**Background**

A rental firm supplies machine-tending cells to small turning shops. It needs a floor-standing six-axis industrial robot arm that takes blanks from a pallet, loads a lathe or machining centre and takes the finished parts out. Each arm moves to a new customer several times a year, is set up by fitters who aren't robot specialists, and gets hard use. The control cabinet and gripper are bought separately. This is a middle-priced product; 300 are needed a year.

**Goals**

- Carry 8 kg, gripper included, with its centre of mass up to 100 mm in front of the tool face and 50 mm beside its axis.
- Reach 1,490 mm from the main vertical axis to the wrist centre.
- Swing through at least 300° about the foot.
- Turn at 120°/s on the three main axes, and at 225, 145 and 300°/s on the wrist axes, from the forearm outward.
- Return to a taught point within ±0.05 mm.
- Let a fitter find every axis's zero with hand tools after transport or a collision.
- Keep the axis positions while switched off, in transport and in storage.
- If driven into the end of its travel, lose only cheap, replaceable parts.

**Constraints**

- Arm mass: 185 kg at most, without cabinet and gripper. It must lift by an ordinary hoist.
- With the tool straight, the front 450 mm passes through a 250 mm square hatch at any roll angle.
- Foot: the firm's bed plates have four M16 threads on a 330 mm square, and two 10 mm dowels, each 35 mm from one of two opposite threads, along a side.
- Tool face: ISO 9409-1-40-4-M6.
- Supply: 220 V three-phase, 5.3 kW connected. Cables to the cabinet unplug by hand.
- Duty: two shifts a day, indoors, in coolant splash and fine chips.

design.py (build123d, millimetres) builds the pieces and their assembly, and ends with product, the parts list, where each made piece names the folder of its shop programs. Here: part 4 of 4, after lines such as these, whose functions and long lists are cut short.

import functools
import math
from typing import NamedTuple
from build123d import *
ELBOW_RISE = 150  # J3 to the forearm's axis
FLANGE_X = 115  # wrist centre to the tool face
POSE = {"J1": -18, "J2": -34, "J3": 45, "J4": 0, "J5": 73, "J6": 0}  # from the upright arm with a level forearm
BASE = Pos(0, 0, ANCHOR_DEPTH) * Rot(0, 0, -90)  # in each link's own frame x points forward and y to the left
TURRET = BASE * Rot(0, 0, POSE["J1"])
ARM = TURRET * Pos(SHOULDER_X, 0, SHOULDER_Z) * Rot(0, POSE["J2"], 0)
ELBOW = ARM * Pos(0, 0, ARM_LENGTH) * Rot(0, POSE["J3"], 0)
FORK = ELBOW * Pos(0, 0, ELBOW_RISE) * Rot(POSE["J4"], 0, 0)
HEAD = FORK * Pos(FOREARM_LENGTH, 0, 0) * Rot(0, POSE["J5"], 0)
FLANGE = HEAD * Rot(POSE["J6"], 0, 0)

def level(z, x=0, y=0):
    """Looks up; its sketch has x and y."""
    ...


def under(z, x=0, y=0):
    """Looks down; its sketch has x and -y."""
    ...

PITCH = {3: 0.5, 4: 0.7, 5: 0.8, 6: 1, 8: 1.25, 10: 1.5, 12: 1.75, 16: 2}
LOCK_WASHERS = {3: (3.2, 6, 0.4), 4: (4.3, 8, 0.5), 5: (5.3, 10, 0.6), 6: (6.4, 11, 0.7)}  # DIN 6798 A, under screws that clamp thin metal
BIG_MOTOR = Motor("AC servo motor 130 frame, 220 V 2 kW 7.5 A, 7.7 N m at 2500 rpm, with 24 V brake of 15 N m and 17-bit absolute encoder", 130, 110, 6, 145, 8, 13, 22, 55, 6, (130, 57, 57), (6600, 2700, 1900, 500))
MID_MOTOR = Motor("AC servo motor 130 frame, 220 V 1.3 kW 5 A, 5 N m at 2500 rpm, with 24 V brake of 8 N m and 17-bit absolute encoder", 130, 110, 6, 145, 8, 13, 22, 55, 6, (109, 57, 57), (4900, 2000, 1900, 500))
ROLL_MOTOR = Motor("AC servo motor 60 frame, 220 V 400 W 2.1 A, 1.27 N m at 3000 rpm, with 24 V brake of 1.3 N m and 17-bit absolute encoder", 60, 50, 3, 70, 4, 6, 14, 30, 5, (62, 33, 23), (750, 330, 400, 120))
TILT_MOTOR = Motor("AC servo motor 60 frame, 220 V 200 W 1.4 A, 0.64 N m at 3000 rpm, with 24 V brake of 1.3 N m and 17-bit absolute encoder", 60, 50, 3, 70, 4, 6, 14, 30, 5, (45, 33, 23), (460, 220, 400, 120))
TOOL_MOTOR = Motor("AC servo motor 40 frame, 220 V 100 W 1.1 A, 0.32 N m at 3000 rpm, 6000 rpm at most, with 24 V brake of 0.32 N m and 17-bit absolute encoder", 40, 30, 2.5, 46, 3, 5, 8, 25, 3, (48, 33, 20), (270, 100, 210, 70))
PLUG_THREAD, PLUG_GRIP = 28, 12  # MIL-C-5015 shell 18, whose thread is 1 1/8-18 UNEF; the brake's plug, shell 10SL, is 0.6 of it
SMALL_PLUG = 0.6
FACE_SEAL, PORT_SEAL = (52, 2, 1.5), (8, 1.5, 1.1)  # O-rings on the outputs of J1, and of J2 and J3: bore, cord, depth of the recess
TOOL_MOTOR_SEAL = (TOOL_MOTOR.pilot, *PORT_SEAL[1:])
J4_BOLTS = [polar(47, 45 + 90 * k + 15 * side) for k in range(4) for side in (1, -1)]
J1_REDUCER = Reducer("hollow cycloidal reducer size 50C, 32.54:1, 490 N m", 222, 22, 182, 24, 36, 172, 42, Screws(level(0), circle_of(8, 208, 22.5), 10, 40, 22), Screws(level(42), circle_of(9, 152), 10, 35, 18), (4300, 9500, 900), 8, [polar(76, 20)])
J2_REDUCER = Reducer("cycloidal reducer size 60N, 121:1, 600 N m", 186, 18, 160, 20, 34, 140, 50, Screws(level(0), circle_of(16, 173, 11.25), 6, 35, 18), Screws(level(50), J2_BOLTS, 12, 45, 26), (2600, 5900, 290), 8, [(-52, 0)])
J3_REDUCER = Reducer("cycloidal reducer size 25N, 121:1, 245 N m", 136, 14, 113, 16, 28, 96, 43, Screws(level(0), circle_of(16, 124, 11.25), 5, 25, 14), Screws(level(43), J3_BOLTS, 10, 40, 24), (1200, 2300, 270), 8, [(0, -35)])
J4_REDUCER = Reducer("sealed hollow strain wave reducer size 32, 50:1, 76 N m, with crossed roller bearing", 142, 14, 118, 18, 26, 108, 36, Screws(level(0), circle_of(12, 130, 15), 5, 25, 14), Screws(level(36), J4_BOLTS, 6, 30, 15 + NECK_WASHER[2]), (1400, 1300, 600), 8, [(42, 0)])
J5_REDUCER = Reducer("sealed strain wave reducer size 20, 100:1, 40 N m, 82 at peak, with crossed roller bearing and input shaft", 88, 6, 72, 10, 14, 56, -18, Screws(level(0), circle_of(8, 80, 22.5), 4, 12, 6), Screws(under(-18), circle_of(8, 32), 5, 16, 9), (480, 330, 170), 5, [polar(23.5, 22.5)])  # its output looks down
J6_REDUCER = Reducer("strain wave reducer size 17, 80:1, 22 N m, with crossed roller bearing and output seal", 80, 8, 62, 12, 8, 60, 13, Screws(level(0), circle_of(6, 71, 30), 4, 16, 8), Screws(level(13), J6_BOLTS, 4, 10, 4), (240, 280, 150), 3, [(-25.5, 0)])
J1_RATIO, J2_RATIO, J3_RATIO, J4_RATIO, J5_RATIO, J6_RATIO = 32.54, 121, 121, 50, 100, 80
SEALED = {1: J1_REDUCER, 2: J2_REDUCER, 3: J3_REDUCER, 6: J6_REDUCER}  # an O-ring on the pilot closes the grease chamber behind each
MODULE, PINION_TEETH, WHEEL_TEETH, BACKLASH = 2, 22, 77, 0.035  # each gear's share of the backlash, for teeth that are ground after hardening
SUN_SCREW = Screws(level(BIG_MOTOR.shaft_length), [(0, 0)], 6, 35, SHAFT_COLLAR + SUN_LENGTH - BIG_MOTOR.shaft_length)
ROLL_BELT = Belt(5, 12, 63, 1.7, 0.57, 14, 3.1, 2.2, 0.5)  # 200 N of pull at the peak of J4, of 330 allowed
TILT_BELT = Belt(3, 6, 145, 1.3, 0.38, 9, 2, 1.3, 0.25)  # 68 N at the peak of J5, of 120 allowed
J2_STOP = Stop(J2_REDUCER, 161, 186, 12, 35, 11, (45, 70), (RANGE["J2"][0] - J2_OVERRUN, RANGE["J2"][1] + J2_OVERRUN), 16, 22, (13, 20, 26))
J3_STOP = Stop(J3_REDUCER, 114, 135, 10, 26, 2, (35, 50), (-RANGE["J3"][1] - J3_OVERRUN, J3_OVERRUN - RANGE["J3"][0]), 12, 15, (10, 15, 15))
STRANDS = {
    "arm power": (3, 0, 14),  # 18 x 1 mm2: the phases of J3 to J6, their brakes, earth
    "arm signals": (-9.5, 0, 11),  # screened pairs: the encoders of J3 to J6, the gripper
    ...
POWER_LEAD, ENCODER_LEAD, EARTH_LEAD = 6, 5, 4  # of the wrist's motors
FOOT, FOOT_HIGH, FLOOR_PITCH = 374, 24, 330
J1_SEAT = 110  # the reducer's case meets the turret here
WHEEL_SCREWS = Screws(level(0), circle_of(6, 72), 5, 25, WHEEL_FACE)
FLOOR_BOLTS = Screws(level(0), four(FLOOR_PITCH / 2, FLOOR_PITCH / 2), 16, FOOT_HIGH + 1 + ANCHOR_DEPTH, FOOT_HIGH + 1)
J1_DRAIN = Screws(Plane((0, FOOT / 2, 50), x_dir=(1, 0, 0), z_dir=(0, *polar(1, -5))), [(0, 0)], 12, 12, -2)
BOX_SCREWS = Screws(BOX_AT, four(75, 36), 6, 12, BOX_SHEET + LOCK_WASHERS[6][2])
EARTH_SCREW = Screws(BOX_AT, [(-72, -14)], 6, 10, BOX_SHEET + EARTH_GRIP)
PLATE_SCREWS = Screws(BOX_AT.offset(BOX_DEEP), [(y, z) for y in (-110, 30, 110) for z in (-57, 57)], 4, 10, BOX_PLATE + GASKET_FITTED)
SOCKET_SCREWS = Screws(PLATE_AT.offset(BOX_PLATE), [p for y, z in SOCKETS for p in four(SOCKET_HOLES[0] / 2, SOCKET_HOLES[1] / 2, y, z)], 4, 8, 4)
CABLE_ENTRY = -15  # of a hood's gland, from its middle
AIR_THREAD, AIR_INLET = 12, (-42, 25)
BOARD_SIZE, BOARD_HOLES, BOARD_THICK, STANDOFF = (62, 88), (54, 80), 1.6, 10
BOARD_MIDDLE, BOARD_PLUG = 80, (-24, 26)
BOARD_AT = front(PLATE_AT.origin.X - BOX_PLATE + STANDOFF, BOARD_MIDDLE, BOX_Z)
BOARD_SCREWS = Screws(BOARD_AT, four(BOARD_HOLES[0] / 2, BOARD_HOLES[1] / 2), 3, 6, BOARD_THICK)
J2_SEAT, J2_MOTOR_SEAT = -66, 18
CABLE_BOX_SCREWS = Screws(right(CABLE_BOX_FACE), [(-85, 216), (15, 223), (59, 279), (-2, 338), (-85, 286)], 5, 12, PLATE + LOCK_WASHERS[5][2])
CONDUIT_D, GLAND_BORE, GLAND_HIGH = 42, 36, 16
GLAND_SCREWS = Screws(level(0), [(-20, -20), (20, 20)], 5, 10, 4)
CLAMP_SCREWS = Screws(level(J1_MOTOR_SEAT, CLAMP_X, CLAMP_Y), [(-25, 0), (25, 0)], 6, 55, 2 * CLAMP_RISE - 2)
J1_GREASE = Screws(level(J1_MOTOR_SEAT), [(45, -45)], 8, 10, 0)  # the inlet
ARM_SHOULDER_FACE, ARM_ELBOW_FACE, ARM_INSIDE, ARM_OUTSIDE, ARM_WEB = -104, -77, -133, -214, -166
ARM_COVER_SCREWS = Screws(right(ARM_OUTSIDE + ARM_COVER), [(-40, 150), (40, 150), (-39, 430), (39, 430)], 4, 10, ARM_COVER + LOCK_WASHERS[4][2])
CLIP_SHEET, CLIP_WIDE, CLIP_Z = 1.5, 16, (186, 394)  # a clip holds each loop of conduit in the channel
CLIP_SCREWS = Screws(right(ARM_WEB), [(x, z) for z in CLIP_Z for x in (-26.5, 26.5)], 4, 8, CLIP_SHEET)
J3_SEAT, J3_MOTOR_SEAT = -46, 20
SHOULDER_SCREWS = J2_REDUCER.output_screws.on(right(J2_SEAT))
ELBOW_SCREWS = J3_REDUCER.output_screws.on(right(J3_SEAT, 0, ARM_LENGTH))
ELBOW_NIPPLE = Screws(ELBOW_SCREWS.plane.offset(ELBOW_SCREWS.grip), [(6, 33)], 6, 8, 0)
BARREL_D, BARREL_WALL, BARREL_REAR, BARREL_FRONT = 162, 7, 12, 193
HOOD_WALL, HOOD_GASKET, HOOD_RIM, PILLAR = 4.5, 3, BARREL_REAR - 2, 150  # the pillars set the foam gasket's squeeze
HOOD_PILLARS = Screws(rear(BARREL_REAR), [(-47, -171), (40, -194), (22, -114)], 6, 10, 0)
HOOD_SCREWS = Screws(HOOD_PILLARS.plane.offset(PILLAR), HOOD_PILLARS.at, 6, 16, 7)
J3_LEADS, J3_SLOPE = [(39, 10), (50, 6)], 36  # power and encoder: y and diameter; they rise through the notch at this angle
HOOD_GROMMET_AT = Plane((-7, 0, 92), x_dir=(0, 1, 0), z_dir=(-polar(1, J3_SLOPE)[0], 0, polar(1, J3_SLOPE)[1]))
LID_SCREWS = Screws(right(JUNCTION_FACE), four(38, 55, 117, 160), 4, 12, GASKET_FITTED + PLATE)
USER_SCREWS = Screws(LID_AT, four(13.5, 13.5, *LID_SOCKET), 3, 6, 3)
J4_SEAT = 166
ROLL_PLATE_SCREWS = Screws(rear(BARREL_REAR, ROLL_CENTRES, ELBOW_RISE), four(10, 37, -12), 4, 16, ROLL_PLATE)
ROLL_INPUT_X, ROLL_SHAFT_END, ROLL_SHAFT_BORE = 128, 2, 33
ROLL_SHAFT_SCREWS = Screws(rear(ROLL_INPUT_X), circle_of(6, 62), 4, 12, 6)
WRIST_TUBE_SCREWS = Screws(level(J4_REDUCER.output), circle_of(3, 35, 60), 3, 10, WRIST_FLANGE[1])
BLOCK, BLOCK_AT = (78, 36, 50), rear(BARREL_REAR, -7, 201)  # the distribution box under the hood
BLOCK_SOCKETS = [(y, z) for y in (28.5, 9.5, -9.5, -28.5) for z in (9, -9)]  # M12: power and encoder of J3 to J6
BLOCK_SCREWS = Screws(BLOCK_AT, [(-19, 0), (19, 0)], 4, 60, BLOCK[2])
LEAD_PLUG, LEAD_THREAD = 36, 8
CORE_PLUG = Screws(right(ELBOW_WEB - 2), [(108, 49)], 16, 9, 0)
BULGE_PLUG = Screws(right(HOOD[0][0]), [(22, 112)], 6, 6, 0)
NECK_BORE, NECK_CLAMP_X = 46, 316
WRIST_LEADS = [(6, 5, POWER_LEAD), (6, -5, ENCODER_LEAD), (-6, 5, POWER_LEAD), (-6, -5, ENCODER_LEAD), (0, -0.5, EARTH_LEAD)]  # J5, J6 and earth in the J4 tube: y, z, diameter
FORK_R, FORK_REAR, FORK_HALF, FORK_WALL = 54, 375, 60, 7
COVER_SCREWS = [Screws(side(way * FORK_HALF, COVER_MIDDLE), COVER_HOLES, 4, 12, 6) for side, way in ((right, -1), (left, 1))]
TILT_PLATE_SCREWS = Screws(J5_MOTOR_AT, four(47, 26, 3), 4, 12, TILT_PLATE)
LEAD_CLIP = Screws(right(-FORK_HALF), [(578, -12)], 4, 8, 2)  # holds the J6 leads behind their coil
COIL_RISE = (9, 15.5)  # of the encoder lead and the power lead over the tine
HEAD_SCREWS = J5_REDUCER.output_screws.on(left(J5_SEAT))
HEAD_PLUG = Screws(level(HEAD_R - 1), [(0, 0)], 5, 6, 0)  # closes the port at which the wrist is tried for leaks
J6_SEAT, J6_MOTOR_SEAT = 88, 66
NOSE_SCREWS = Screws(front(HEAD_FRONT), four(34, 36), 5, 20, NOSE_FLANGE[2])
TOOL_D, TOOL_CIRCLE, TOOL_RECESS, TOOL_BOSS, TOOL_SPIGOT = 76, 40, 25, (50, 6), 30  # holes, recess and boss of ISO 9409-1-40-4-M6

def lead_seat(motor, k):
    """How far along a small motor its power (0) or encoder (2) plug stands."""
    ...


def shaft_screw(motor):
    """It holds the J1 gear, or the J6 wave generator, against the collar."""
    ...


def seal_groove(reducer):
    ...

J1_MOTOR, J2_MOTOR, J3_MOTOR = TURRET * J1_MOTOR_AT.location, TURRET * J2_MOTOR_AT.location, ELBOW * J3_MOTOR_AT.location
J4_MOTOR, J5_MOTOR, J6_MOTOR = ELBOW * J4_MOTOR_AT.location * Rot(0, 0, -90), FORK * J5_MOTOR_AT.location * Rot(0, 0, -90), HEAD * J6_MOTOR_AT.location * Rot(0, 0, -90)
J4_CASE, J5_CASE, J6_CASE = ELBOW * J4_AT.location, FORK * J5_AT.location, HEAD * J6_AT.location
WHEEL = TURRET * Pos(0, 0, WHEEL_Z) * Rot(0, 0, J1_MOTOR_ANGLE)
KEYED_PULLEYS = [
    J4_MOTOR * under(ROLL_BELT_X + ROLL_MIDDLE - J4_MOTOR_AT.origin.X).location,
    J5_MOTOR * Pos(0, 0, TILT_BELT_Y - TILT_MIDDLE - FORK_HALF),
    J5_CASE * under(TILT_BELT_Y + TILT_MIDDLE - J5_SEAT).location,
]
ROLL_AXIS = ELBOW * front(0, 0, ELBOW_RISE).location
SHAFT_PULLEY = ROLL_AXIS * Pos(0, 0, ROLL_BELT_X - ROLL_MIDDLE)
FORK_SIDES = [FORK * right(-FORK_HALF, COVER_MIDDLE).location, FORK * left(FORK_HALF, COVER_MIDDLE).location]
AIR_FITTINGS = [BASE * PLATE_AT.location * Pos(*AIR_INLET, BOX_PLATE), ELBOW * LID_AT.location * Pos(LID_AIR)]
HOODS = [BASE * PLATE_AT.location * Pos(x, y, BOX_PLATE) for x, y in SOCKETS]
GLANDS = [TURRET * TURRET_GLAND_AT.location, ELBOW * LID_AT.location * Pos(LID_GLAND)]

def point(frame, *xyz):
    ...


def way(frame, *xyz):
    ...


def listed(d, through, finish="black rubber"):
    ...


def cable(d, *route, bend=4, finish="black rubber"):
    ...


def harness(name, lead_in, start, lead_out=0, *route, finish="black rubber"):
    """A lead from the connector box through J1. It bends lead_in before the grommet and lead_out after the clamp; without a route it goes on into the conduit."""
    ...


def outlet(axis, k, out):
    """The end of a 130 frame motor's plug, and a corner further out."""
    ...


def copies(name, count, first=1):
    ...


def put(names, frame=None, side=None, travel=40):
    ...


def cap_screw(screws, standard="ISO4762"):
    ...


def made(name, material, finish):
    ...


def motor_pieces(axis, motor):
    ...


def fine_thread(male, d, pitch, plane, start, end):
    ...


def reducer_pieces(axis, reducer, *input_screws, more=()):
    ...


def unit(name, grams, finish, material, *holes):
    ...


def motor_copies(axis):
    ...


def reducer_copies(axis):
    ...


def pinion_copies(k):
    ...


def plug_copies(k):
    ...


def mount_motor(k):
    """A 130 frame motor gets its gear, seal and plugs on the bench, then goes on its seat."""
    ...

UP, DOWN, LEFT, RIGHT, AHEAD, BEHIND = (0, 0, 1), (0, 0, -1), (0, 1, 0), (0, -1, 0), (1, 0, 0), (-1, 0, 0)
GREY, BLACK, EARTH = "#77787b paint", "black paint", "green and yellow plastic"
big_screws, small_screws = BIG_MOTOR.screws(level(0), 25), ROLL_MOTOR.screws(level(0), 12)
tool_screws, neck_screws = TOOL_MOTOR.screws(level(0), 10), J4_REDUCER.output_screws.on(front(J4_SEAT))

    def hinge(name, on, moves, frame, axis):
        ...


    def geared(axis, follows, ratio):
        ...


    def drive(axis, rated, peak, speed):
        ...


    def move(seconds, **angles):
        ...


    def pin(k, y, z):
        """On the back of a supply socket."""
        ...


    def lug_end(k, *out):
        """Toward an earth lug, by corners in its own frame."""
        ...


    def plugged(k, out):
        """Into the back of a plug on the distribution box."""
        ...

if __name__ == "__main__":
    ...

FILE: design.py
    def jumper(axis):
        """The brake's pair leaves the power lead at its plug."""
        return cable(3, "elbow" if axis == 3 else "turret", *[place * Pos(0, 0, 8) for place in outlet(axis, 0, 30)], *outlet(axis, 1, 50)[::-1], bend=7)

    def through_hood(k):
        """Round the front of the J3 motor, back over it, and up through the hood's grommet."""
        y, _ = J3_LEADS[k]
        return [(60, y, 73), *[ELBOW * HOOD_GROMMET_AT.location * Pos(y, 0, run) for run in (-32, 28)]]

    def wrist_lead(k, out):
        """From the distribution box through the J4 tube into the fork: 520 free for J4 to twist."""
        y, z, _ = WRIST_LEADS[k]
        back = BARREL_REAR - BLOCK[2] - LEAD_PLUG - out
        return ["elbow", *plugged(4 + k, out)[::-1], (back, y, ELBOW_RISE + z), (0, y, ELBOW_RISE + z), "forearm", (NECK_CLAMP_X + 36, y, z)]

    def coil(y, x, z, plug):
        """From the clip on the right tine, one and a quarter turns round the J5 axis, which wind and unwind like a clock spring; then through the sleeve to the J6 motor."""
        (clip, side), outer = LEAD_CLIP.at[0], y - 12.5
        turns = [(28, outer, 29), (-32, outer, 29), (-33, y - 3, -33), (33.5, y, -33), (33.5, y, 27)]
        inside = [(x, y, 27), (x, y + 12.5 - z / 2, z), (x, -23.2, z), (J6_MOTOR_SEAT + lead_seat(TOOL_MOTOR, plug) + (-6 if plug == 0 else 6), -23.2, z)]
        return [(440, y, side - 10), (clip + 16, y, side - 10), (clip + 50, outer, side - 10), *[HEAD * Pos(at) for at in turns], "head", *inside]

    def conduit(*stops):
        return listed(CONDUIT_D, [(body, Vector(point(frame, *at)), Vector(way(frame, *along)).normalized()) for body, frame, at, along in stops], "black plastic")

    channel, (low_clip, high_clip) = ARM_WEB - CONDUIT_D / 2, CLIP_Z
    low_loop = conduit(
        ("turret", GLANDS[0], (0, 0, 2), UP),
        ("turret", GLANDS[0], (0, 0, GLAND_HIGH), UP),
        ("turret", TURRET, (141, -213, 339), (1, -0.6, -0.9)),
        ("turret", TURRET, (254, -276, 423), (0, 0.4, 1)),
        ("lower arm", ARM, (-8, -200, 103), (0.1, 0.3, 1)),
        ("lower arm", ARM, (0, channel, low_clip - CLIP_WIDE / 2), UP),
        ("lower arm", ARM, (0, channel, low_clip + CLIP_WIDE), UP),
    )
    high_loop = conduit(
        ("lower arm", ARM, (0, channel, high_clip - CLIP_WIDE), UP),
        ("lower arm", ARM, (0, channel, high_clip + CLIP_WIDE / 2), UP),
        ("lower arm", ARM, (28, -286, 536), (0.7, -0.6, 1)),
        ("elbow", GLANDS[1], (0, 0, GLAND_HIGH), DOWN),
        ("elbow", GLANDS[1], (0, 0, 2), DOWN),
    )

    product = {
        "name": "Six-axis industrial robot, 8 kg payload",
        "yearly": 300,

        "pieces": {
            **made("Base", "ductile iron", BLACK),
            **made("Turret", "ductile iron", GREY),
            **made("Lower arm", "ductile iron", GREY),
            **made("Elbow housing", "aluminium A356", GREY),
            **made("Hood", "aluminium A356", GREY),
            **made("Forearm", "aluminium A356", GREY),
            **made("Fork cover", "aluminium A356", GREY),
            **made("Wrist head", "aluminium A356", GREY),
            **made("Input gear", "case-hardening steel 16MnCr5", "steel"),
            **made("Centre gear", "case-hardening steel 16MnCr5", "steel"),
            **made("Cable tube", "steel C45", "blackened steel"),
            **made("Shoulder stop", "steel C45", "blackened steel"),
            **made("Elbow stop", "steel C45", "blackened steel"),
            **made("Shoulder buffer", "PA6", "black plastic"),
            **made("Elbow buffer", "PA6", "black plastic"),
            **made("Roll shaft", "steel C45", "blackened steel"),
            **made("Roll spacer", "steel C45", "blackened steel"),
            **made("Support shaft", "steel C45", "blackened steel"),
            **made("Tool flange", "steel C45", "blackened steel"),
            **made("Small pulley", "aluminium 6061-T6", "aluminium"),
            **made("Roll pulley", "aluminium 6061-T6", "aluminium"),
            **made("Large pulley", "aluminium 6061-T6", "aluminium"),
            **made("Nose housing", "aluminium 6061-T6", BLACK),
            **made("Wrist tube", "aluminium 6061-T6", "aluminium"),
            **made("Lead sleeve", "acetal (POM)", "black plastic"),
            **made("Connector box", "steel DC01", BLACK),
            **made("Connector plate", "mild steel S235", BLACK),
            **made("Turret cover", "steel DC01", GREY),
            **made("Arm cover", "steel DC01", GREY),
            **made("Junction lid", "steel DC01", GREY),
            **made("Roll motor plate", "mild steel S235", "zinc steel"),
            **made("Tilt motor plate", "mild steel S235", "zinc steel"),
            **made("End washer", "mild steel S235", "blackened steel"),
            **made("Clamp ring", "mild steel S235", "blackened steel"),
            **made("Cover gasket", "foam", "dark grey rubber"),
            **made("Hood gasket", "foam", "dark grey rubber"),
            **made("Plate gasket", "foam", "dark grey rubber"),
            **made("Lid gasket", "foam", "dark grey rubber"),
            **made("Battery board", "FR4", "green"),
            **motor_pieces("J1", MID_MOTOR),
            **motor_pieces("J2", BIG_MOTOR),
            **motor_pieces("J3", MID_MOTOR),
            **motor_pieces("J4", ROLL_MOTOR),
            **motor_pieces("J5", TILT_MOTOR),
            **motor_pieces("J6", TOOL_MOTOR),
            **reducer_pieces("J1", J1_REDUCER, WHEEL_SCREWS),
            **reducer_pieces("J2", J2_REDUCER),
            **reducer_pieces("J3", J3_REDUCER),
            **reducer_pieces("J4", J4_REDUCER, ROLL_SHAFT_SCREWS._replace(plane=under(ROLL_INPUT_X)), more=[WRIST_TUBE_SCREWS]),
            **reducer_pieces("J5", J5_REDUCER),
            **reducer_pieces("J6", J6_REDUCER),
            **{f"Tube bearing {ring}": unit("deep groove ball bearing 6809 C3, 45 x 58 x 7", 20, "steel", "bearing steel 100Cr6") for ring in ("inner", "outer")},
            **{f"Roll bearing {ring}": unit("deep groove ball bearing 6808-2RS C3, 40 x 52 x 7", 17, "steel", "bearing steel 100Cr6") for ring in ("inner", "outer")},
            **{f"Head bearing {ring}": unit("deep groove ball bearing 6906-2RS C3, 30 x 47 x 9", 25, "steel", "bearing steel 100Cr6") for ring in ("inner", "outer")},
            **{f"J{k} seal": {"bought": f"ORING {seal_groove(reducer)[0]}x2"} for k, reducer in SEALED.items()},
            "Motor seal": {"bought": f"ORING {BIG_MOTOR.pilot}x2"},
            **{name: {"bought": f"ORING {bore}x{cord}"} for name, (bore, cord, _) in (("Face seal", FACE_SEAL), ("Port seal", PORT_SEAL), ("Nose seal", TOOL_MOTOR_SEAL))},
            "Tube seal": unit("rotary shaft seal 45 x 62 x 8, NBR", 18, "black rubber", "rubber NBR"),
            "Fork cap": unit("blanking plug 20", 2, "black plastic", "HDPE"),
            "Cable clamp": unit("slit rubber cable grommet for a 46 bore, five leads", 30, "black rubber", "rubber NBR"),
            "Box grommet": unit("slit rubber cable grommet for a 40 hole, nine leads, IP65", 12, "black rubber", "rubber NBR"),
            "Tube bush": unit("flanged plastic bush 36 x 39 x 16", 4, "black plastic", "PA6"),
            "Harness clamp": unit("two-part cable clamp block with rubber insert, nine leads", 60, "black plastic", "PP"),
            "Conduit clip": unit("two-hole saddle with locking rib, for 42 mm corrugated conduit", 26, "zinc steel", "steel"),
            "Lead clip": unit("screw-down cable clip, two leads", 2, "black plastic", "PA6"),
            "Stop pin": unit("hardened dowel pin ISO 8734, 25 x 55", 210, "steel", "bearing steel 100Cr6"),
            "Stop sleeve": unit("buffer sleeve 25 x 36 x 24, polyurethane 90 Shore A", 15, "black rubber", "TPU"),
            **{name: unit(f"diamond locating pin {d} x {2 * d + 1}, hardened, shank p6, head e8", grams, "steel", "bearing steel 100Cr6") for name, d, grams in (("Link dowel", J1_REDUCER.dowel, 5.4), ("Wrist dowel", J5_REDUCER.dowel, 1.4), ("Flange dowel", J6_REDUCER.dowel, 0.3))},
            "Neck washer": {"bought": "ISO7089 M6", "finish": "blackened steel"},
            "Generator washer": unit("large washer 3.2 x 12 x 1", 0.8, "steel", "steel"),
            "Hood pillar": unit(f"hexagon spacer M6 x {PILLAR}, male and female", 102, "zinc steel", "steel", fine_thread(True, 6, PITCH[6], level(0), 0, -HOOD_PILLARS.length), fine_thread(False, 6, PITCH[6], level(PILLAR), 0, -HOOD_SCREWS.thread)),
            "Gasket washer": unit("spacer washer 4.3 x 7 x 1", 0.19, "zinc steel", "steel"),
            "Head cap": unit("sealing cap 32 x 8, NBR", 7, "black rubber", "rubber NBR"),
            "Grommet": unit("slit slide-in grommet 26 x 34, two leads, NBR", 9, "black rubber", "rubber NBR"),
            "J4 belt": unit(f"toothed belt HTD {ROLL_BELT.teeth * ROLL_BELT.pitch}-5M-{ROLL_BELT.width}, high-power grade", 14, "black rubber", "rubber CR"),
            "J5 belt": unit(f"toothed belt HTD {TILT_BELT.teeth * TILT_BELT.pitch}-3M-{TILT_BELT.width}, high-power grade", 7, "black rubber", "rubber CR"),
            "Power plug": unit("elbow plug MIL-C-5015 size 18, 4 poles, 500 V 23 A, keyed", 95, "#23261d paint", "aluminium", fine_thread(False, PLUG_THREAD, 1.27, level(0), 0, PLUG_GRIP)),
            "Encoder plug": unit("elbow plug MIL-C-5015 size 18, 10 poles, shielded, keyed", 95, "#23261d paint", "aluminium", fine_thread(False, PLUG_THREAD, 1.27, level(0), 0, PLUG_GRIP)),
            "Brake plug": unit("elbow plug MIL-C-5015 size 10SL, 2 poles, 13 A, keyed", 30, "#23261d paint", "aluminium", fine_thread(False, round(PLUG_THREAD * SMALL_PLUG), 1.27, level(0), 0, PLUG_GRIP * SMALL_PLUG)),
            **{name: unit("heavy-duty connector size 16B, 40 poles and earth, 250 V 10 A, with coding pins: latching bulkhead socket with its flange gasket, IP65, and hood with M25 gland", grams, "aluminium", "aluminium") for name, grams in (("Supply socket", 210), ("Supply plug", 330))},
            "Distribution box": unit("potted distribution box, IP67, eight keyed M12 sockets: four of 630 V 8 A, four for signals", 190, "black plastic", "PA6", *[fine_thread(True, 12, 1, level(BLOCK[2], x, y), 0, LEAD_THREAD) for x, y in BLOCK_SOCKETS]),
            "Lead plug": unit("keyed plug M12, IP67: M-coded, 630 V 8 A, on a power lead; A-coded on an encoder lead", 14, "black plastic", "PA6", fine_thread(False, 12, 1, level(0), 0, LEAD_THREAD)),
            "Tool socket": unit("flange socket, 12 poles, 24 V 2 A, for the gripper", 35, "blackened steel", "aluminium"),
            "Socket cap": unit("protective cap for the flange socket", 5, "#2c9a48 plastic", "TPE"),
            "Air fitting": unit("push-in bulkhead fitting M12 x 1 for 6 mm tube", 14, "#2a62c8 plastic", "brass", fine_thread(True, AIR_THREAD, 1, level(0), 0, -14)),
            "Conduit gland": unit("flanged fitting for 42 mm corrugated conduit, with locking ring and gasket", 34, "#77787b plastic", "PA6"),
            "Air nut": unit("lock nut M12 x 1", 6, "brass", "brass", fine_thread(False, AIR_THREAD, 1, level(0), 0, 6)),
            "Clinch nut": {"bought": "CLINCH M4"},
            "Standoff": {"bought": f"STANDOFF M3x{STANDOFF}"},
            "Set screw": {"bought": "ISO4026 M4x6"},
            # Every screw goes in with medium threadlocker, and the plugs and the connector box's screws with thread sealant.
            **{f"J{k} case screw": cap_screw(reducer.case_screws) for k, reducer in ((1, J1_REDUCER), (4, J4_REDUCER), (6, J6_REDUCER))},
            **{f"J{k} {name} screw": cap_screw(screws) for k, stop in ((2, J2_STOP), (3, J3_STOP)) for name, screws in zip(("case", "lug"), stop.screws())},
            **{f"J{k} output screw": cap_screw(reducer.output_screws) for k, reducer in enumerate((J1_REDUCER, J2_REDUCER, J3_REDUCER, J4_REDUCER, J5_REDUCER, J6_REDUCER), 1)},
            "Core plug": unit("screw plug M16 with collar and hexagon socket", 19, "#55565a paint", "steel", fine_thread(True, CORE_PLUG.d, PITCH[CORE_PLUG.d], level(0), 0, -CORE_PLUG.length)),
            "Floor bolt": cap_screw(FLOOR_BOLTS),
            "Floor washer": {"bought": f"ISO7089 M{FLOOR_BOLTS.d}", "finish": "blackened steel"},
            "Drain screw": cap_screw(J1_DRAIN, "ISO4026"),
            "Clamp screw": cap_screw(CLAMP_SCREWS),
            "Clip screw": cap_screw(CLIP_SCREWS),
            "Input screw": cap_screw(SUN_SCREW),
            "Bulge screw": cap_screw(BULGE_PLUG),
            "Earth screw": cap_screw(EARTH_SCREW),
            "Earth lug": unit("ring terminal M6, crimped, 2.5 mm2", 2, "steel", "copper"),
            **{name: unit(f"serrated lock washer DIN 6798 A {LOCK_WASHERS[d][0]}", grams, "zinc steel", "spring steel") for name, d, grams in (("Lock washer", 6, 0.35), ("Turret lock washer", 5, 0.27), ("Arm lock washer", 4, 0.14), ("Generator lock washer", 3, 0.06))},
            "Box screw": cap_screw(BOX_SCREWS),
            "Socket screw": cap_screw(SOCKET_SCREWS),
            "Board screw": cap_screw(BOARD_SCREWS),
            "Centre gear screw": cap_screw(WHEEL_SCREWS),
            "Motor screw": cap_screw(big_screws),
            "Gear screw": cap_screw(shaft_screw(BIG_MOTOR)),
            "Connector screw": cap_screw(BLOCK_SCREWS),
            "Tool socket screw": cap_screw(USER_SCREWS),
            "Hood screw": cap_screw(HOOD_SCREWS),
            "Roll shaft screw": cap_screw(ROLL_SHAFT_SCREWS),
            "Wrist tube screw": cap_screw(WRIST_TUBE_SCREWS),
            "Roll plate screw": cap_screw(ROLL_PLATE_SCREWS),
            "Wrist motor screw": cap_screw(small_screws),
            "Tilt plate screw": cap_screw(TILT_PLATE_SCREWS),
            "Pivot screw": cap_screw(J5_REDUCER.case_screws),
            "Fork cover screw": cap_screw(COVER_SCREWS[0]),
            "Nose screw": cap_screw(NOSE_SCREWS),
            "J6 motor screw": cap_screw(tool_screws),
            "Plate screw": cap_screw(PLATE_SCREWS, "ISO7380"),
            "Turret cover screw": cap_screw(CABLE_BOX_SCREWS, "ISO7380"),
            "Arm cover screw": cap_screw(ARM_COVER_SCREWS, "ISO7380"),
            "Lid screw": cap_screw(LID_SCREWS, "ISO7380"),
            "Gland screw": cap_screw(GLAND_SCREWS, "ISO7380"),
            "Generator screw": cap_screw(shaft_screw(TOOL_MOTOR), "ISO7380"),
            "Grease plug": cap_screw(J1_GREASE, "ISO7380"),
            "Drain plug": cap_screw(ELBOW_NIPPLE, "ISO7380"),
            "Head plug": cap_screw(HEAD_PLUG, "ISO7380"),
        },
        "bodies": {
            "base": ["Base-1"],
            "turret": [
                *("Turret-1", "J1 reducer case-1", "J1 seal-1", "Tube bearing outer-1", "Tube seal-1", "J2 reducer case-1", "J2 seal-1", "Turret cover-1", "Harness clamp-1", "Conduit gland-1"),
                *("Lock washer-2", "Earth lug-2", "Earth screw-2", "Shoulder stop-1", "J2 lug screw-1", *copies("Gland screw", 2)),
                *motor_copies("J1") + motor_copies("J2") + plug_copies(1) + plug_copies(2) + copies("Motor screw", 8) + copies("Motor seal", 2) + copies("Grease plug", 2) + copies("Clamp screw", 2),
                *copies("J1 case screw", J1_REDUCER.case_screws) + copies("J2 case screw", J2_STOP.screws()[0]) + copies("Turret cover screw", CABLE_BOX_SCREWS) + copies("Turret lock washer", CABLE_BOX_SCREWS),
            ],
            "J1 input": ["J1 reducer input-1", "Centre gear-1", *copies("Centre gear screw", WHEEL_SCREWS)],
            "J1 rotor": ["J1 rotor-1", *pinion_copies(1)],
            "J2 rotor": ["J2 rotor-1", *pinion_copies(2)],
            "lower arm": [
                *("Lower arm-1", "J2 reducer output-1", "J3 reducer output-1", "Arm cover-1", "Lock washer-5", "Earth lug-5", "Earth screw-5"),
                *copies("J2 output screw", SHOULDER_SCREWS) + copies("J3 output screw", ELBOW_SCREWS) + copies("Link dowel", 2, 2) + copies("Drain plug", 2) + copies("Port seal", 2) + copies("Arm cover screw", 4),
                *copies("Shoulder buffer", 2) + copies("Elbow buffer", 2) + copies("Conduit clip", 2) + copies("Clip screw", CLIP_SCREWS) + copies("Arm lock washer", ARM_COVER_SCREWS),
            ],
            "elbow": [
                *("Elbow housing-1", "Core plug-1", "Hood-1", "Grommet-1", "J3 reducer case-1", "J3 seal-1", "Motor seal-3", "Grease plug-3", "J4 reducer case-1", "Roll bearing outer-1", "Roll motor plate-1", "J4 belt-1"),
                *("Junction lid-1", "Tool socket-1", "Socket cap-1", "Air fitting-2", "Air nut-2", "Conduit gland-2", "Lid gasket-1", "Distribution box-1", "Bulge screw-1"),
                *["Elbow stop-1", "J3 lug screw-1"] + copies("Gland screw", 2, 3) + copies("Gasket washer", 4, 17) + copies("Lead plug", 8),
                *("Hood gasket-1", "Lock washer-3", "Earth lug-3", "Earth screw-3", *copies("Hood pillar", HOOD_PILLARS)),
                *motor_copies("J3") + motor_copies("J4") + plug_copies(3) + copies("Motor screw", 4, 9) + copies("Wrist motor screw", 4) + copies("Roll plate screw", 4) + copies("Connector screw", 2),
                *copies("J3 case screw", J3_STOP.screws()[0]) + copies("J4 case screw", J4_REDUCER.case_screws) + copies("Hood screw", HOOD_SCREWS) + copies("Lid screw", 4) + copies("Tool socket screw", 4),
            ],
            "J3 rotor": ["J3 rotor-1", *pinion_copies(3)],
            "J4 input": ["J4 reducer input-1", "Roll shaft-1", "Roll bearing inner-1", "Roll spacer-1", "Large pulley-1", *copies("Roll shaft screw", ROLL_SHAFT_SCREWS), *copies("Set screw", 2, 4)],
            "J4 rotor": ["J4 rotor-1", "Roll pulley-1", "Set screw-1"],
            "forearm": [
                *("Forearm-1", "J4 reducer output-1", "Wrist tube-1", "Cable clamp-1", "Fork cap-1", "Tilt motor plate-1", "J5 belt-1", "J5 reducer case-1", "Support shaft-1", "Head bearing inner-1"),
                *motor_copies("J5") + copies("Wrist motor screw", 4, 5) + copies("Tilt plate screw", 4) + copies("J4 output screw", J4_REDUCER.output_screws) + copies("Pivot screw", 16),
                *copies("Cover gasket", 2) + copies("Gasket washer", 10) + copies("Fork cover", 2) + copies("Fork cover screw", 10) + ["Lock washer-4", "Earth lug-4", "Earth screw-4"],
                *["Link dowel-4", "Lead clip-1", "Clip screw-5"] + copies("Neck washer", neck_screws) + copies("Wrist tube screw", WRIST_TUBE_SCREWS),
            ],
            "J5 input": ["J5 reducer input-1", "Small pulley-2", "Set screw-3"],
            "J5 rotor": ["J5 rotor-1", "Small pulley-1", "Set screw-2"],
            "head": [
                *("Wrist head-1", "J5 reducer output-1", "Head bearing outer-1", "Head cap-1", "Head plug-1", "Nose housing-1", "J6 reducer case-1"),
                *("Clamp ring-1", "Lead sleeve-1", "Nose seal-1", "J6 seal-1", "Wrist dowel-1"),
                *motor_copies("J6") + copies("J5 output screw", HEAD_SCREWS) + copies("Nose screw", 4) + copies("J6 motor screw", 4) + copies("J6 case screw", J6_REDUCER.case_screws),
            ],
            "J6 rotor": ["J6 rotor-1", "J6 reducer input-1", "Generator washer-1", "Generator lock washer-1", "Generator screw-1"],
            "flange": ["Tool flange-1", "J6 reducer output-1", "Flange dowel-1", *copies("J6 output screw", J6_REDUCER.output_screws)],
        },
        "joins": [
            ["Cable tube-1", "Base-1", "press"],
            ["Tube bearing inner-1", "Cable tube-1", "press"],
            ["Tube seal-1", "Turret-1", "press"],
            ["Roll bearing inner-1", "Roll shaft-1", "press"],
            ["Head bearing inner-1", "Support shaft-1", "press"],
            ["Fork cap-1", "Forearm-1", "snap"],
            ["Cable clamp-1", "Forearm-1", "press"],
            *[[name, "Cable tube-1", "press"] for name in copies("Tube bush", 2)],
            ["Box grommet-1", "Connector box-1", "press"],
            ["Stop pin-1", "Base-1", "press"],
            ["Stop sleeve-1", "Stop pin-1", "press"],
            ["Lead sleeve-1", "Wrist head-1", "press"],
            ["Link dowel-1", "Base-1", "press"],
            *[[f"Link dowel-{k}", f"J{k} reducer output-1", "press"] for k in (2, 3, 4)],
            ["Wrist dowel-1", "Wrist head-1", "press"],
            ["Flange dowel-1", "J6 reducer output-1", "press"],
            *[[name, "Lower arm-1", "glue"] for name in copies("Shoulder buffer", 2) + copies("Elbow buffer", 2)],
            ["Head cap-1", "Wrist head-1", "press"],
            ["Socket cap-1", "Tool socket-1", "press"],
            *[[name, "Connector box-1", "press"] for name in copies("Clinch nut", PLATE_SCREWS)],
            *[[name, "Connector plate-1", "press"] for name in copies("Standoff", 4)],
        ],
        "joints": [
            hinge("J1", "base", "turret", TURRET * Pos(0, 0, J1_SEAT), UP),
            hinge("J2", "turret", "lower arm", ARM * Pos(0, J2_SEAT, 0), LEFT),
            hinge("J3", "lower arm", "elbow", ELBOW * Pos(0, J3_SEAT, 0), LEFT),
            hinge("J4", "elbow", "forearm", FORK * Pos(J4_SEAT, 0, 0), AHEAD),
            hinge("J5", "forearm", "head", HEAD, LEFT),
            hinge("J6", "head", "flange", FLANGE * Pos(J6_SEAT, 0, 0), AHEAD),
            hinge("J1 input", "turret", "J1 input", WHEEL, UP),
            hinge("J1 rotor", "turret", "J1 rotor", J1_MOTOR, DOWN),
            hinge("J2 rotor", "turret", "J2 rotor", J2_MOTOR, DOWN),
            hinge("J3 rotor", "elbow", "J3 rotor", J3_MOTOR, DOWN),
            hinge("J4 input", "elbow", "J4 input", ROLL_AXIS * Pos(0, 0, ROLL_INPUT_X), UP),
            hinge("J4 rotor", "elbow", "J4 rotor", J4_MOTOR, UP),
            hinge("J5 input", "forearm", "J5 input", J5_CASE, UP),
            hinge("J5 rotor", "forearm", "J5 rotor", J5_MOTOR, UP),
            hinge("J6 rotor", "head", "J6 rotor", J6_MOTOR, UP),
        ],
        "couples": [
            geared("J1", "J1 input", -J1_RATIO),
            {"follows": "J1 rotor", "drive": "J1 input", "ratio": -WHEEL_TEETH / PINION_TEETH, "between": ["Input gear-1", "Centre gear-1"]},
            geared("J2", "J2 rotor", J2_RATIO),
            geared("J3", "J3 rotor", -J3_RATIO),
            geared("J4", "J4 input", -J4_RATIO),
            {"follows": "J4 rotor", "drive": "J4 input", "between": ["Roll pulley-1", "Large pulley-1"], "belt": "J4 belt-1"},
            geared("J5", "J5 input", -J5_RATIO),
            {"follows": "J5 rotor", "drive": "J5 input", "between": ["Small pulley-1", "Small pulley-2"], "belt": "J5 belt-1"},
            geared("J6", "J6 rotor", -J6_RATIO),
        ],
        # Motor torque x ratio x efficiency (0.8 cycloidal, 0.7 strain wave), or the reducer's own rating where that is less; at peak the motors give three times their rated torque, or what the reducer bears
        # The controller keeps the links apart. J3 also has its buffer at 71 degrees: with J4 rolled, a fork cover is almost at the cheek at 82.
        "drives": [drive("J1", 450, 1220, 120), drive("J2", 600, 1500, 120), drive("J3", 245, 610, 120), drive("J4", 66, 200, 225), drive("J5", 40, 82, 145), drive("J6", 17, 43, 300)],
        "tools": [{"on": "Tool flange-1", "at": point(FLANGE, FLANGE_X, 0, 0), "payload_kg": 8}],
        # Supply, all from the control cabinet, which holds the breaker and the fuses, and whose two-channel stop circuit cuts the six drives and drops the brakes:
        #   220 V three-phase from six servo drives, through supply plug 1: J1 5 A, J2 7.5 A, J3 5 A, J4 2.1 A, J5 1.4 A, J6 1.1 A (three times that at peak)
        #     each phase has two poles of the plug for J1 and J3, three for J2 and one for the others; the brakes share their return
        #   earth from supply socket 1 by leads of their own to the earth screws of base, turret and lower arm, and in the power trunk on to those of elbow and forearm; each motor's frame by its power lead, and that of J6 earths the head
        #   24 V 3.5 A from the brake relays, through supply plug 1: J1 to J3 0.8 A each, J4 to J6 0.3 A each
        #   5 V 0.6 A and a serial pair from each drive's encoder input, through supply plug 2; 24 V 2 A and eight signals for the gripper likewise
        #   3.6 V from the battery board, under 1 mA, joins the encoder lines at supply socket 2 and keeps their count
        # The leads of J1 and J2 run unbroken from the supply sockets through the J1 tube to their motors' plugs: the open turret holds no junction.
        # The power and signal trunks go on in the conduit to the distribution box under the hood, where the power-and-brake and the encoder leads of J3 to J6 are plugged in; the gripper's cores leave for the tool socket.
        # The J6 motor's leads are its own, and are threaded through the sleeve as the nose goes in. The whole harness is drawn in from the connector box and the tub.
        # The J4, J5 and J6 motors are sealed in; each gives its losses, 40 W at most, through its flange and what that is screwed to into the aluminium casting.
        "cables": [
            *[cable(d, "base", hood * Pos(0, CABLE_ENTRY, 126), hood * Pos(0, CABLE_ENTRY, 185), (x, y, d / 2 + 1), bend=9) for d, hood, x, y in ((17, HOODS[0], -500, -180), (14, HOODS[1], -525, -120))],
            harness("arm power", 20, pin(0, -1, 26)),
            harness("arm signals", 6, pin(1, -1, 32)),
            harness("arm earth", 27, pin(0, 12, -37), finish=EARTH),
            harness("air", 28, [(-254, -42, 72), AIR_FITTINGS[0] * Pos(0, 0, -14)]),
            harness("turret earth", 30, pin(0, 1, -3), 24, (78, -30, 212), *lug_end(1, (50, 0, 2.5)), finish=EARTH),
            harness("J1 power", 11, pin(0, 1, -15), 155, *outlet(1, 0, 40)[::-1]),
            harness("J1 encoder", 8, pin(1, -12, 39), 112, (80, -90, 340), *outlet(1, 2, 30)[::-1]),
            harness("J2 power", 35, pin(0, 11, 0), 36, (84, 0, 330), (70, 40, 398), (88, 146, 408), *outlet(2, 0, 42)[::-1]),
            harness("J2 encoder", 32, pin(1, -11, -3), 24, (100, 12, 330), (88, 50, 380), (60, 140, 405), (70, 180, 320), *outlet(2, 2, 35)[::-1]),
            *[jumper(axis) for axis in (1, 2, 3)],
            cable(EARTH_LEAD, "base", *pin(0, -6, -14), HOODS[0] * Pos(-6, -14, -30), *lug_end(0, (38, 0, 54), (38, -66, 54), (36, -66, 2.5), (36, 0, 2.5)), finish=EARTH),
            cable(3, "base", *pin(1, 8, -25), (-240, 0, 122), *[BASE * BOARD_AT.location * Pos(*BOARD_PLUG, z) for z in (30, 8.6)]),  # battery lead
            # Each loop of conduit is corrugated, and holds the two trunks and the air hose, the lower one also the arm's earth lead
            low_loop,
            high_loop,
            *[cable(STRANDS[name][2], "lower arm", (x, channel + y, low_clip + CLIP_WIDE), (x, channel + y, high_clip - CLIP_WIDE)) for name, x, y in (("arm power", 3, 8), ("arm signals", 3, -6), ("air", -9, -4))],
            cable(EARTH_LEAD, "lower arm", (-11, channel + 9, low_clip + CLIP_WIDE), (-11, channel + 9, low_clip + 36), *lug_end(4, (34, 0, 2.5)), finish=EARTH),
            cable(STRANDS["arm power"][2], "elbow", GLANDS[1] * Pos(-2, -9, 2), (115, -50, 124), (-10, -50, 122), (-10, -24, 183), bend=3.2),
            cable(STRANDS["arm signals"][2], "elbow", GLANDS[1] * Pos(-4, 5, 2), (113, -55, 140), (-28, -58, 141), (-28, -18, 183), bend=3.4),
            cable(STRANDS["air"][2], "elbow", GLANDS[1] * Pos(10, 0, 2), (127, -88, 137), (139, -88, 188), AIR_FITTINGS[1] * Pos(0, 0, -14)),
            cable(5, "elbow", GLANDS[1] * Pos(2, 13, 2), (119, -96, 150), (104, -96, 192), (104, -121, 192)),  # to the tool socket
            cable(EARTH_LEAD, "elbow", (-36, -32, 183), (-42, -24, 130), (-16, -50, 106), *lug_end(2, (40, 0, 2.5)), finish=EARTH),
            cable(EARTH_LEAD, "elbow", (-32, 0, 183), (-32, 0, ELBOW_RISE - 0.5), (0, 0, ELBOW_RISE - 0.5), "forearm", (360, 0, -0.5), (390, 0, 22), (440, -70, 22), *lug_end(3, (60, 0, 9), (36, 0, 2.5)), finish=EARTH),
            cable(J3_LEADS[0][1], "elbow", *outlet(3, 0, 40), (98, 112, 73), *through_hood(0), (-112, 39, 110), *plugged(0, 34), bend=3.2),
            cable(J3_LEADS[1][1], "elbow", *outlet(3, 2, 40), (84, 162, -60), (84, 126, 73), *through_hood(1), (-126, 50, 112), *plugged(1, 48), bend=5),
            cable(POWER_LEAD, "elbow", J4_MOTOR * Pos(0, -36, lead_seat(ROLL_MOTOR, 0)), (-49, 22, 150), (-96, 18, 156), *plugged(2, 22)),
            cable(ENCODER_LEAD, "elbow", J4_MOTOR * Pos(0, -36, lead_seat(ROLL_MOTOR, 2)), (-101, 26, 150), (-126, 8, 170), *plugged(3, 40)),
            cable(POWER_LEAD, *wrist_lead(0, 22), (440, 22, 0), J5_MOTOR * Pos(0, -36, lead_seat(TILT_MOTOR, 0))),
            cable(ENCODER_LEAD, *wrist_lead(1, 40), (440, -30, 0), J5_MOTOR * Pos(0, -36, lead_seat(TILT_MOTOR, 2))),
            cable(POWER_LEAD, *wrist_lead(2, 22), *coil(-FORK_HALF - COIL_RISE[1], -3, -3, 0), bend=3.2),
            cable(ENCODER_LEAD, *wrist_lead(3, 40), *coil(-FORK_HALF - COIL_RISE[0], 1, 3, 2), bend=3.8),
        ],
        "order": [
            put("Base-1"),
            {"group": "tube", "steps": [put("Cable tube-1"), put("Tube bush-1", BASE, DOWN), put("Tube bush-2", BASE, UP)]},
            put("@tube", BASE, UP, 130),
            put(["Face seal-1", "Port seal-3", "Stop pin-1", "Link dowel-1"], BASE, UP, 220),
            put("Stop sleeve-1", BASE, UP, 220),
            put("Drain screw-1", J1_DRAIN.places()[0], UP),
            {"group": "J1 reducer", "steps": [put(reducer_copies("J1")), put("J1 seal-1", BASE, UP), put("Centre gear-1", BASE, UP), put(copies("Centre gear screw", WHEEL_SCREWS), BASE, UP)]},
            {
                "group": "turret",
                "steps": [
                    put("Turret-1"),
                    put("@J1 reducer", BASE, DOWN, 90),
                    put(copies("J1 case screw", J1_REDUCER.case_screws), BASE, DOWN, 60),
                ],
            },
            put("@turret", BASE, UP, 170),
            put(copies("J1 output screw", J1_REDUCER.output_screws), BASE, DOWN, 90),
            *[{"put": [f"{name}-{k}"], "path": [way(BASE, 0, 0, 60), way(BASE, x, y, 0)]} for name in ("Floor washer", "Floor bolt") for k, (x, y) in enumerate(FLOOR_BOLTS.at, 1)],
            put(["Tube bearing inner-1", "Tube bearing outer-1"], BASE, UP, 500),
            put("Tube seal-1", BASE, UP, 500),
            put(["Harness clamp-1", *copies("Grease plug", 2), "Lock washer-2"], BASE, UP, 480),
            put("Earth lug-2", BASE, UP, 480),
            put([*copies("Clamp screw", 2), "Earth screw-2"], BASE, UP, 480),
            *mount_motor(1),
            put("Conduit gland-1", GLANDS[0], UP),
            put(copies("Gland screw", 2), GLANDS[0], UP),
            {"group": "J2 reducer", "steps": [put(reducer_copies("J2")[:2]), put("J2 seal-1", TURRET, LEFT, 60), put("Link dowel-2", TURRET, RIGHT)]},
            put("@J2 reducer", TURRET, RIGHT, 130),
            put("Shoulder stop-1", TURRET, RIGHT, 70),
            put([*copies("J2 case screw", J2_STOP.screws()[0]), "J2 lug screw-1"], TURRET, RIGHT, 90),
            {"group": "arm", "steps": [put("Lower arm-1"), put(copies("Port seal", 2) + copies("Shoulder buffer", 2) + copies("Elbow buffer", 2), ARM, LEFT)]},
            put("@arm", TURRET, RIGHT, 120),
            put(copies("J2 output screw", SHOULDER_SCREWS) + copies("Drain plug", 2), TURRET, RIGHT, 90),
            *mount_motor(2),
            {"group": "J3 reducer", "steps": [put(reducer_copies("J3")[:2]), put("J3 seal-1", ELBOW, LEFT, 60), put("Link dowel-3", ELBOW, RIGHT)]},
            {"group": "roll shaft", "steps": [put("Roll shaft-1"), put(["Roll bearing inner-1", "Roll bearing outer-1"], ELBOW, BEHIND, 60)]},
            {
                "group": "J4 reducer",
                "steps": [
                    put(reducer_copies("J4")),
                    put("Link dowel-4", ELBOW, AHEAD),
                    put("@roll shaft", ELBOW, BEHIND),
                    put(copies("Roll shaft screw", ROLL_SHAFT_SCREWS), ELBOW, BEHIND),
                    put("Wrist tube-1", ELBOW, AHEAD, 220),
                    put(copies("Wrist tube screw", WRIST_TUBE_SCREWS), ELBOW, AHEAD),
                ],
            },
            {
                "group": "J4 motor",
                "steps": [
                    put([*motor_copies("J4"), "J4 rotor-1"]),
                    put("Roll motor plate-1", J4_MOTOR, UP),
                    put(copies("Wrist motor screw", 4), J4_MOTOR, DOWN),
                    put("Roll pulley-1", J4_MOTOR, UP),
                    put("Set screw-1", KEYED_PULLEYS[0], LEFT),
                ],
            },
            {
                "group": "elbow",
                "steps": [
                    put("Elbow housing-1"),
                    put("@J3 reducer", ELBOW, RIGHT, 130),
                    put("Elbow stop-1", ELBOW, RIGHT, 120),
                    put([*copies("J3 case screw", J3_STOP.screws()[0]), "J3 lug screw-1", "Core plug-1", "Bulge screw-1"], ELBOW, RIGHT, 120),
                    put("Grease plug-3", ELBOW, DOWN),
                    put("@J4 reducer", ELBOW, AHEAD, 220),
                    put(copies("J4 case screw", J4_REDUCER.case_screws), ELBOW, AHEAD, 60),
                    put("Roll spacer-1", ELBOW, BEHIND, 60),
                    put("Large pulley-1", ELBOW, BEHIND),
                    put("Set screw-4", SHAFT_PULLEY, LEFT, 10),
                    put("Set screw-5", SHAFT_PULLEY, BEHIND, 10),
                    put("@J4 motor", ELBOW, BEHIND, 60),
                    {"put": ["J4 belt-1"], "in_place": "wound"},  # an endless belt, slipped on while the motor plate is slid in, then tensioned by it
                    put(["Distribution box-1", "Lock washer-3"], ELBOW, BEHIND),
                    put("Earth lug-3", ELBOW, BEHIND),
                    put([*copies("Roll plate screw", 4), *copies("Connector screw", 2), "Earth screw-3"], ELBOW, BEHIND, 70),
                    put(copies("Lead plug", 8), ELBOW, BEHIND),
                ],
            },
            put("@elbow", ELBOW, LEFT, 100),
            put(copies("J3 output screw", ELBOW_SCREWS), ARM, RIGHT, 90),
            *mount_motor(3),
            {"group": "J6 reducer", "steps": [put(reducer_copies("J6")[:2]), put("J6 seal-1", HEAD, BEHIND), put("Flange dowel-1", HEAD, AHEAD)]},
            {"group": "head", "steps": [put("Wrist head-1"), put("Wrist dowel-1", FORK, LEFT)]},

            {"group": "support", "steps": [put("Support shaft-1"), put(["Head bearing inner-1", "Head bearing outer-1"], FORK, LEFT)]},
            {
                "group": "nose",
                "steps": [
                    put("Nose housing-1"),
                    put("Nose seal-1", HEAD, BEHIND),
                    put([*motor_copies("J6"), "J6 rotor-1"], HEAD, BEHIND),
                    put(copies("J6 motor screw", 4), HEAD, BEHIND),
                    *(put(name, HEAD, AHEAD) for name in ("J6 reducer input-1", "Generator washer-1", "Generator lock washer-1", "Generator screw-1")),
                    put("@J6 reducer", HEAD, AHEAD),
                    put(copies("J6 case screw", J6_REDUCER.case_screws), HEAD, AHEAD),
                    put("Tool flange-1", HEAD, AHEAD),
                    put(copies("J6 output screw", J6_REDUCER.output_screws), HEAD, AHEAD),
                ],
            },
            {
                "group": "J5 motor",
                "steps": [
                    put([*motor_copies("J5"), "J5 rotor-1"]),
                    put("Tilt motor plate-1", J5_MOTOR, UP),
                    put(copies("Wrist motor screw", 4, 5), J5_MOTOR, DOWN),
                    put("Small pulley-1", J5_MOTOR, UP),
                    put("Set screw-2", KEYED_PULLEYS[1], LEFT),
                ],
            },
            {
                "group": "forearm",
                "steps": [
                    put("Forearm-1"),
                    put("Cable clamp-1", FORK, BEHIND, 140),
                    put("Fork cap-1", FORK, AHEAD, 190),
                    put("@head", FORK, AHEAD, 140),
                    put(reducer_copies("J5"), FORK, LEFT, 60),
                    put(copies("Pivot screw", 8), FORK, LEFT),
                    put("Clamp ring-1", FORK, RIGHT, 120),
                    put(copies("J5 output screw", HEAD_SCREWS), FORK, RIGHT, 120),
                    put("Lead sleeve-1", FORK, RIGHT, 60),
                    put("@support", FORK, RIGHT, 60),
                    put([*copies("Pivot screw", 8, 9), "Lock washer-4", "Lead clip-1"], FORK, RIGHT),
                    put("Earth lug-4", FORK, RIGHT),
                    put(["Earth screw-4", "Clip screw-5"], FORK, RIGHT),
                    put("@nose", HEAD, AHEAD, 120),
                    put(copies("Nose screw", 4), HEAD, AHEAD, 60),
                    put("Head cap-1", HEAD, BEHIND),
                    put("Head plug-1", HEAD, UP),
                    put("Small pulley-2", FORK, LEFT),
                    put("Set screw-3", KEYED_PULLEYS[2], LEFT),
                    put("@J5 motor", FORK, LEFT, 120),
                    {"put": ["J5 belt-1"], "in_place": "wound"},  # slipped on like the J4 belt
                    put(copies("Tilt plate screw", 4), FORK, LEFT),
                ],
            },
            put("@forearm", FORK, AHEAD),
            # The forearm hangs on its spigot and dowel. Its washers and screws drop into the neck's flutes, and are tightened there with a ball-end driver.
            *[{"put": [name], "path": [[32 * v for v in way(FORK, *AHEAD)], way(FORK, 0, 4 * y, 4 * z)]} for piece in ("Neck washer", "J4 output screw") for name, (y, z) in zip(copies(piece, 8), J4_BOLTS)],
            *[put(names, FORK_SIDES[k], UP, 50) for k in (0, 1) for names in (f"Cover gasket-{k + 1}", copies("Gasket washer", 5, 5 * k + 1), f"Fork cover-{k + 1}", copies("Fork cover screw", 5, 5 * k + 1))],
            put([*copies("Hood pillar", HOOD_PILLARS), "Hood gasket-1"], ELBOW, BEHIND, 170),
            {"group": "hood", "steps": [put("Hood-1"), put("Grommet-1", ELBOW, AHEAD, 50)]},
            put("@hood", ELBOW, BEHIND, 170),
            put(copies("Hood screw", HOOD_SCREWS), ELBOW, BEHIND, 60),
            {
                "group": "lid",
                "steps": [
                    put("Junction lid-1"),
                    put(["Conduit gland-2", "Tool socket-1", "Air fitting-2"], ELBOW, RIGHT),
                    put("Air nut-2", ELBOW, LEFT),
                    put([*copies("Tool socket screw", 4), *copies("Gland screw", 2, 3), "Socket cap-1"], ELBOW, RIGHT),
                ],
            },
            *[put(names, ELBOW, RIGHT) for names in ("Lid gasket-1", copies("Gasket washer", 4, 17), "@lid")],
            *[put(names, ARM, RIGHT, 70) for names in ([*copies("Conduit clip", 2), "Lock washer-5"], "Earth lug-5", [*copies("Clip screw", CLIP_SCREWS), "Earth screw-5"])],
            put(["Arm cover-1", "Turret cover-1"], TURRET, RIGHT),
            put(copies("Arm lock washer", ARM_COVER_SCREWS) + copies("Turret lock washer", CABLE_BOX_SCREWS), TURRET, RIGHT),
            put(copies("Lid screw", 4) + copies("Arm cover screw", 4) + copies("Turret cover screw", CABLE_BOX_SCREWS), TURRET, RIGHT),
            {"group": "box", "steps": [put("Connector box-1"), put("Box grommet-1", BASE, AHEAD), *({"put": [name], "path": [way(BASE, 6, 0, 0), way(BASE, 0, 0, z / 2), way(BASE, -30, 0, 0)]} for name, (_, z) in zip(copies("Clinch nut", 6), PLATE_SCREWS.at))]},
            put("@box", BASE, BEHIND, 60),
            *[put(name, BASE, BEHIND, 100) for name in (["Lock washer-1", *copies("Lock washer", BOX_SCREWS, 6)], copies("Box screw", BOX_SCREWS), "Earth lug-1", "Earth screw-1")],
            {
                "group": "plate",
                "steps": [
                    put("Connector plate-1"),
                    put([*copies("Standoff", 4), "Air fitting-1"], BASE, BEHIND),
                    *(put([f"Supply socket-{k}", f"Supply plug-{k}"], BASE, BEHIND) for k in (1, 2)),
                    put(copies("Socket screw", SOCKET_SCREWS), BASE, BEHIND, 150),
                    put(["Battery board-1", "Air nut-1"], BASE, AHEAD),
                    put(copies("Board screw", 4), BASE, AHEAD),
                ],
            },
            *[put(names, BASE, BEHIND) for names in ("Plate gasket-1", copies("Gasket washer", 6, 11), "@plate")],
            put(copies("Plate screw", PLATE_SCREWS), BASE, BEHIND, 150),
        ],
        "show": [
            move(1.2, J1=-80, J2=25, J3=15, J5=50, J6=60),
            move(0.7, J2=-10, J3=10, J5=90),
            move(1.7, J1=95, J2=-20, J3=25, J4=90, J5=60, J6=-120),
            move(0.9, J2=30, J3=-30, J5=90, J6=120),
            move(1.6, **POSE),
        ],
        "stands": False,
        "mounted": ["Base-1", *copies("Floor bolt", 4)],
        "spec": {
            "grams": 185000,
            "volts": 220,
            "watts": 5300,
            "mates": [["Tool flange-1", f"PCD {TOOL_CIRCLE}"], ["Base-1", f"holes {FLOOR_PITCH}"]],
        },
    }
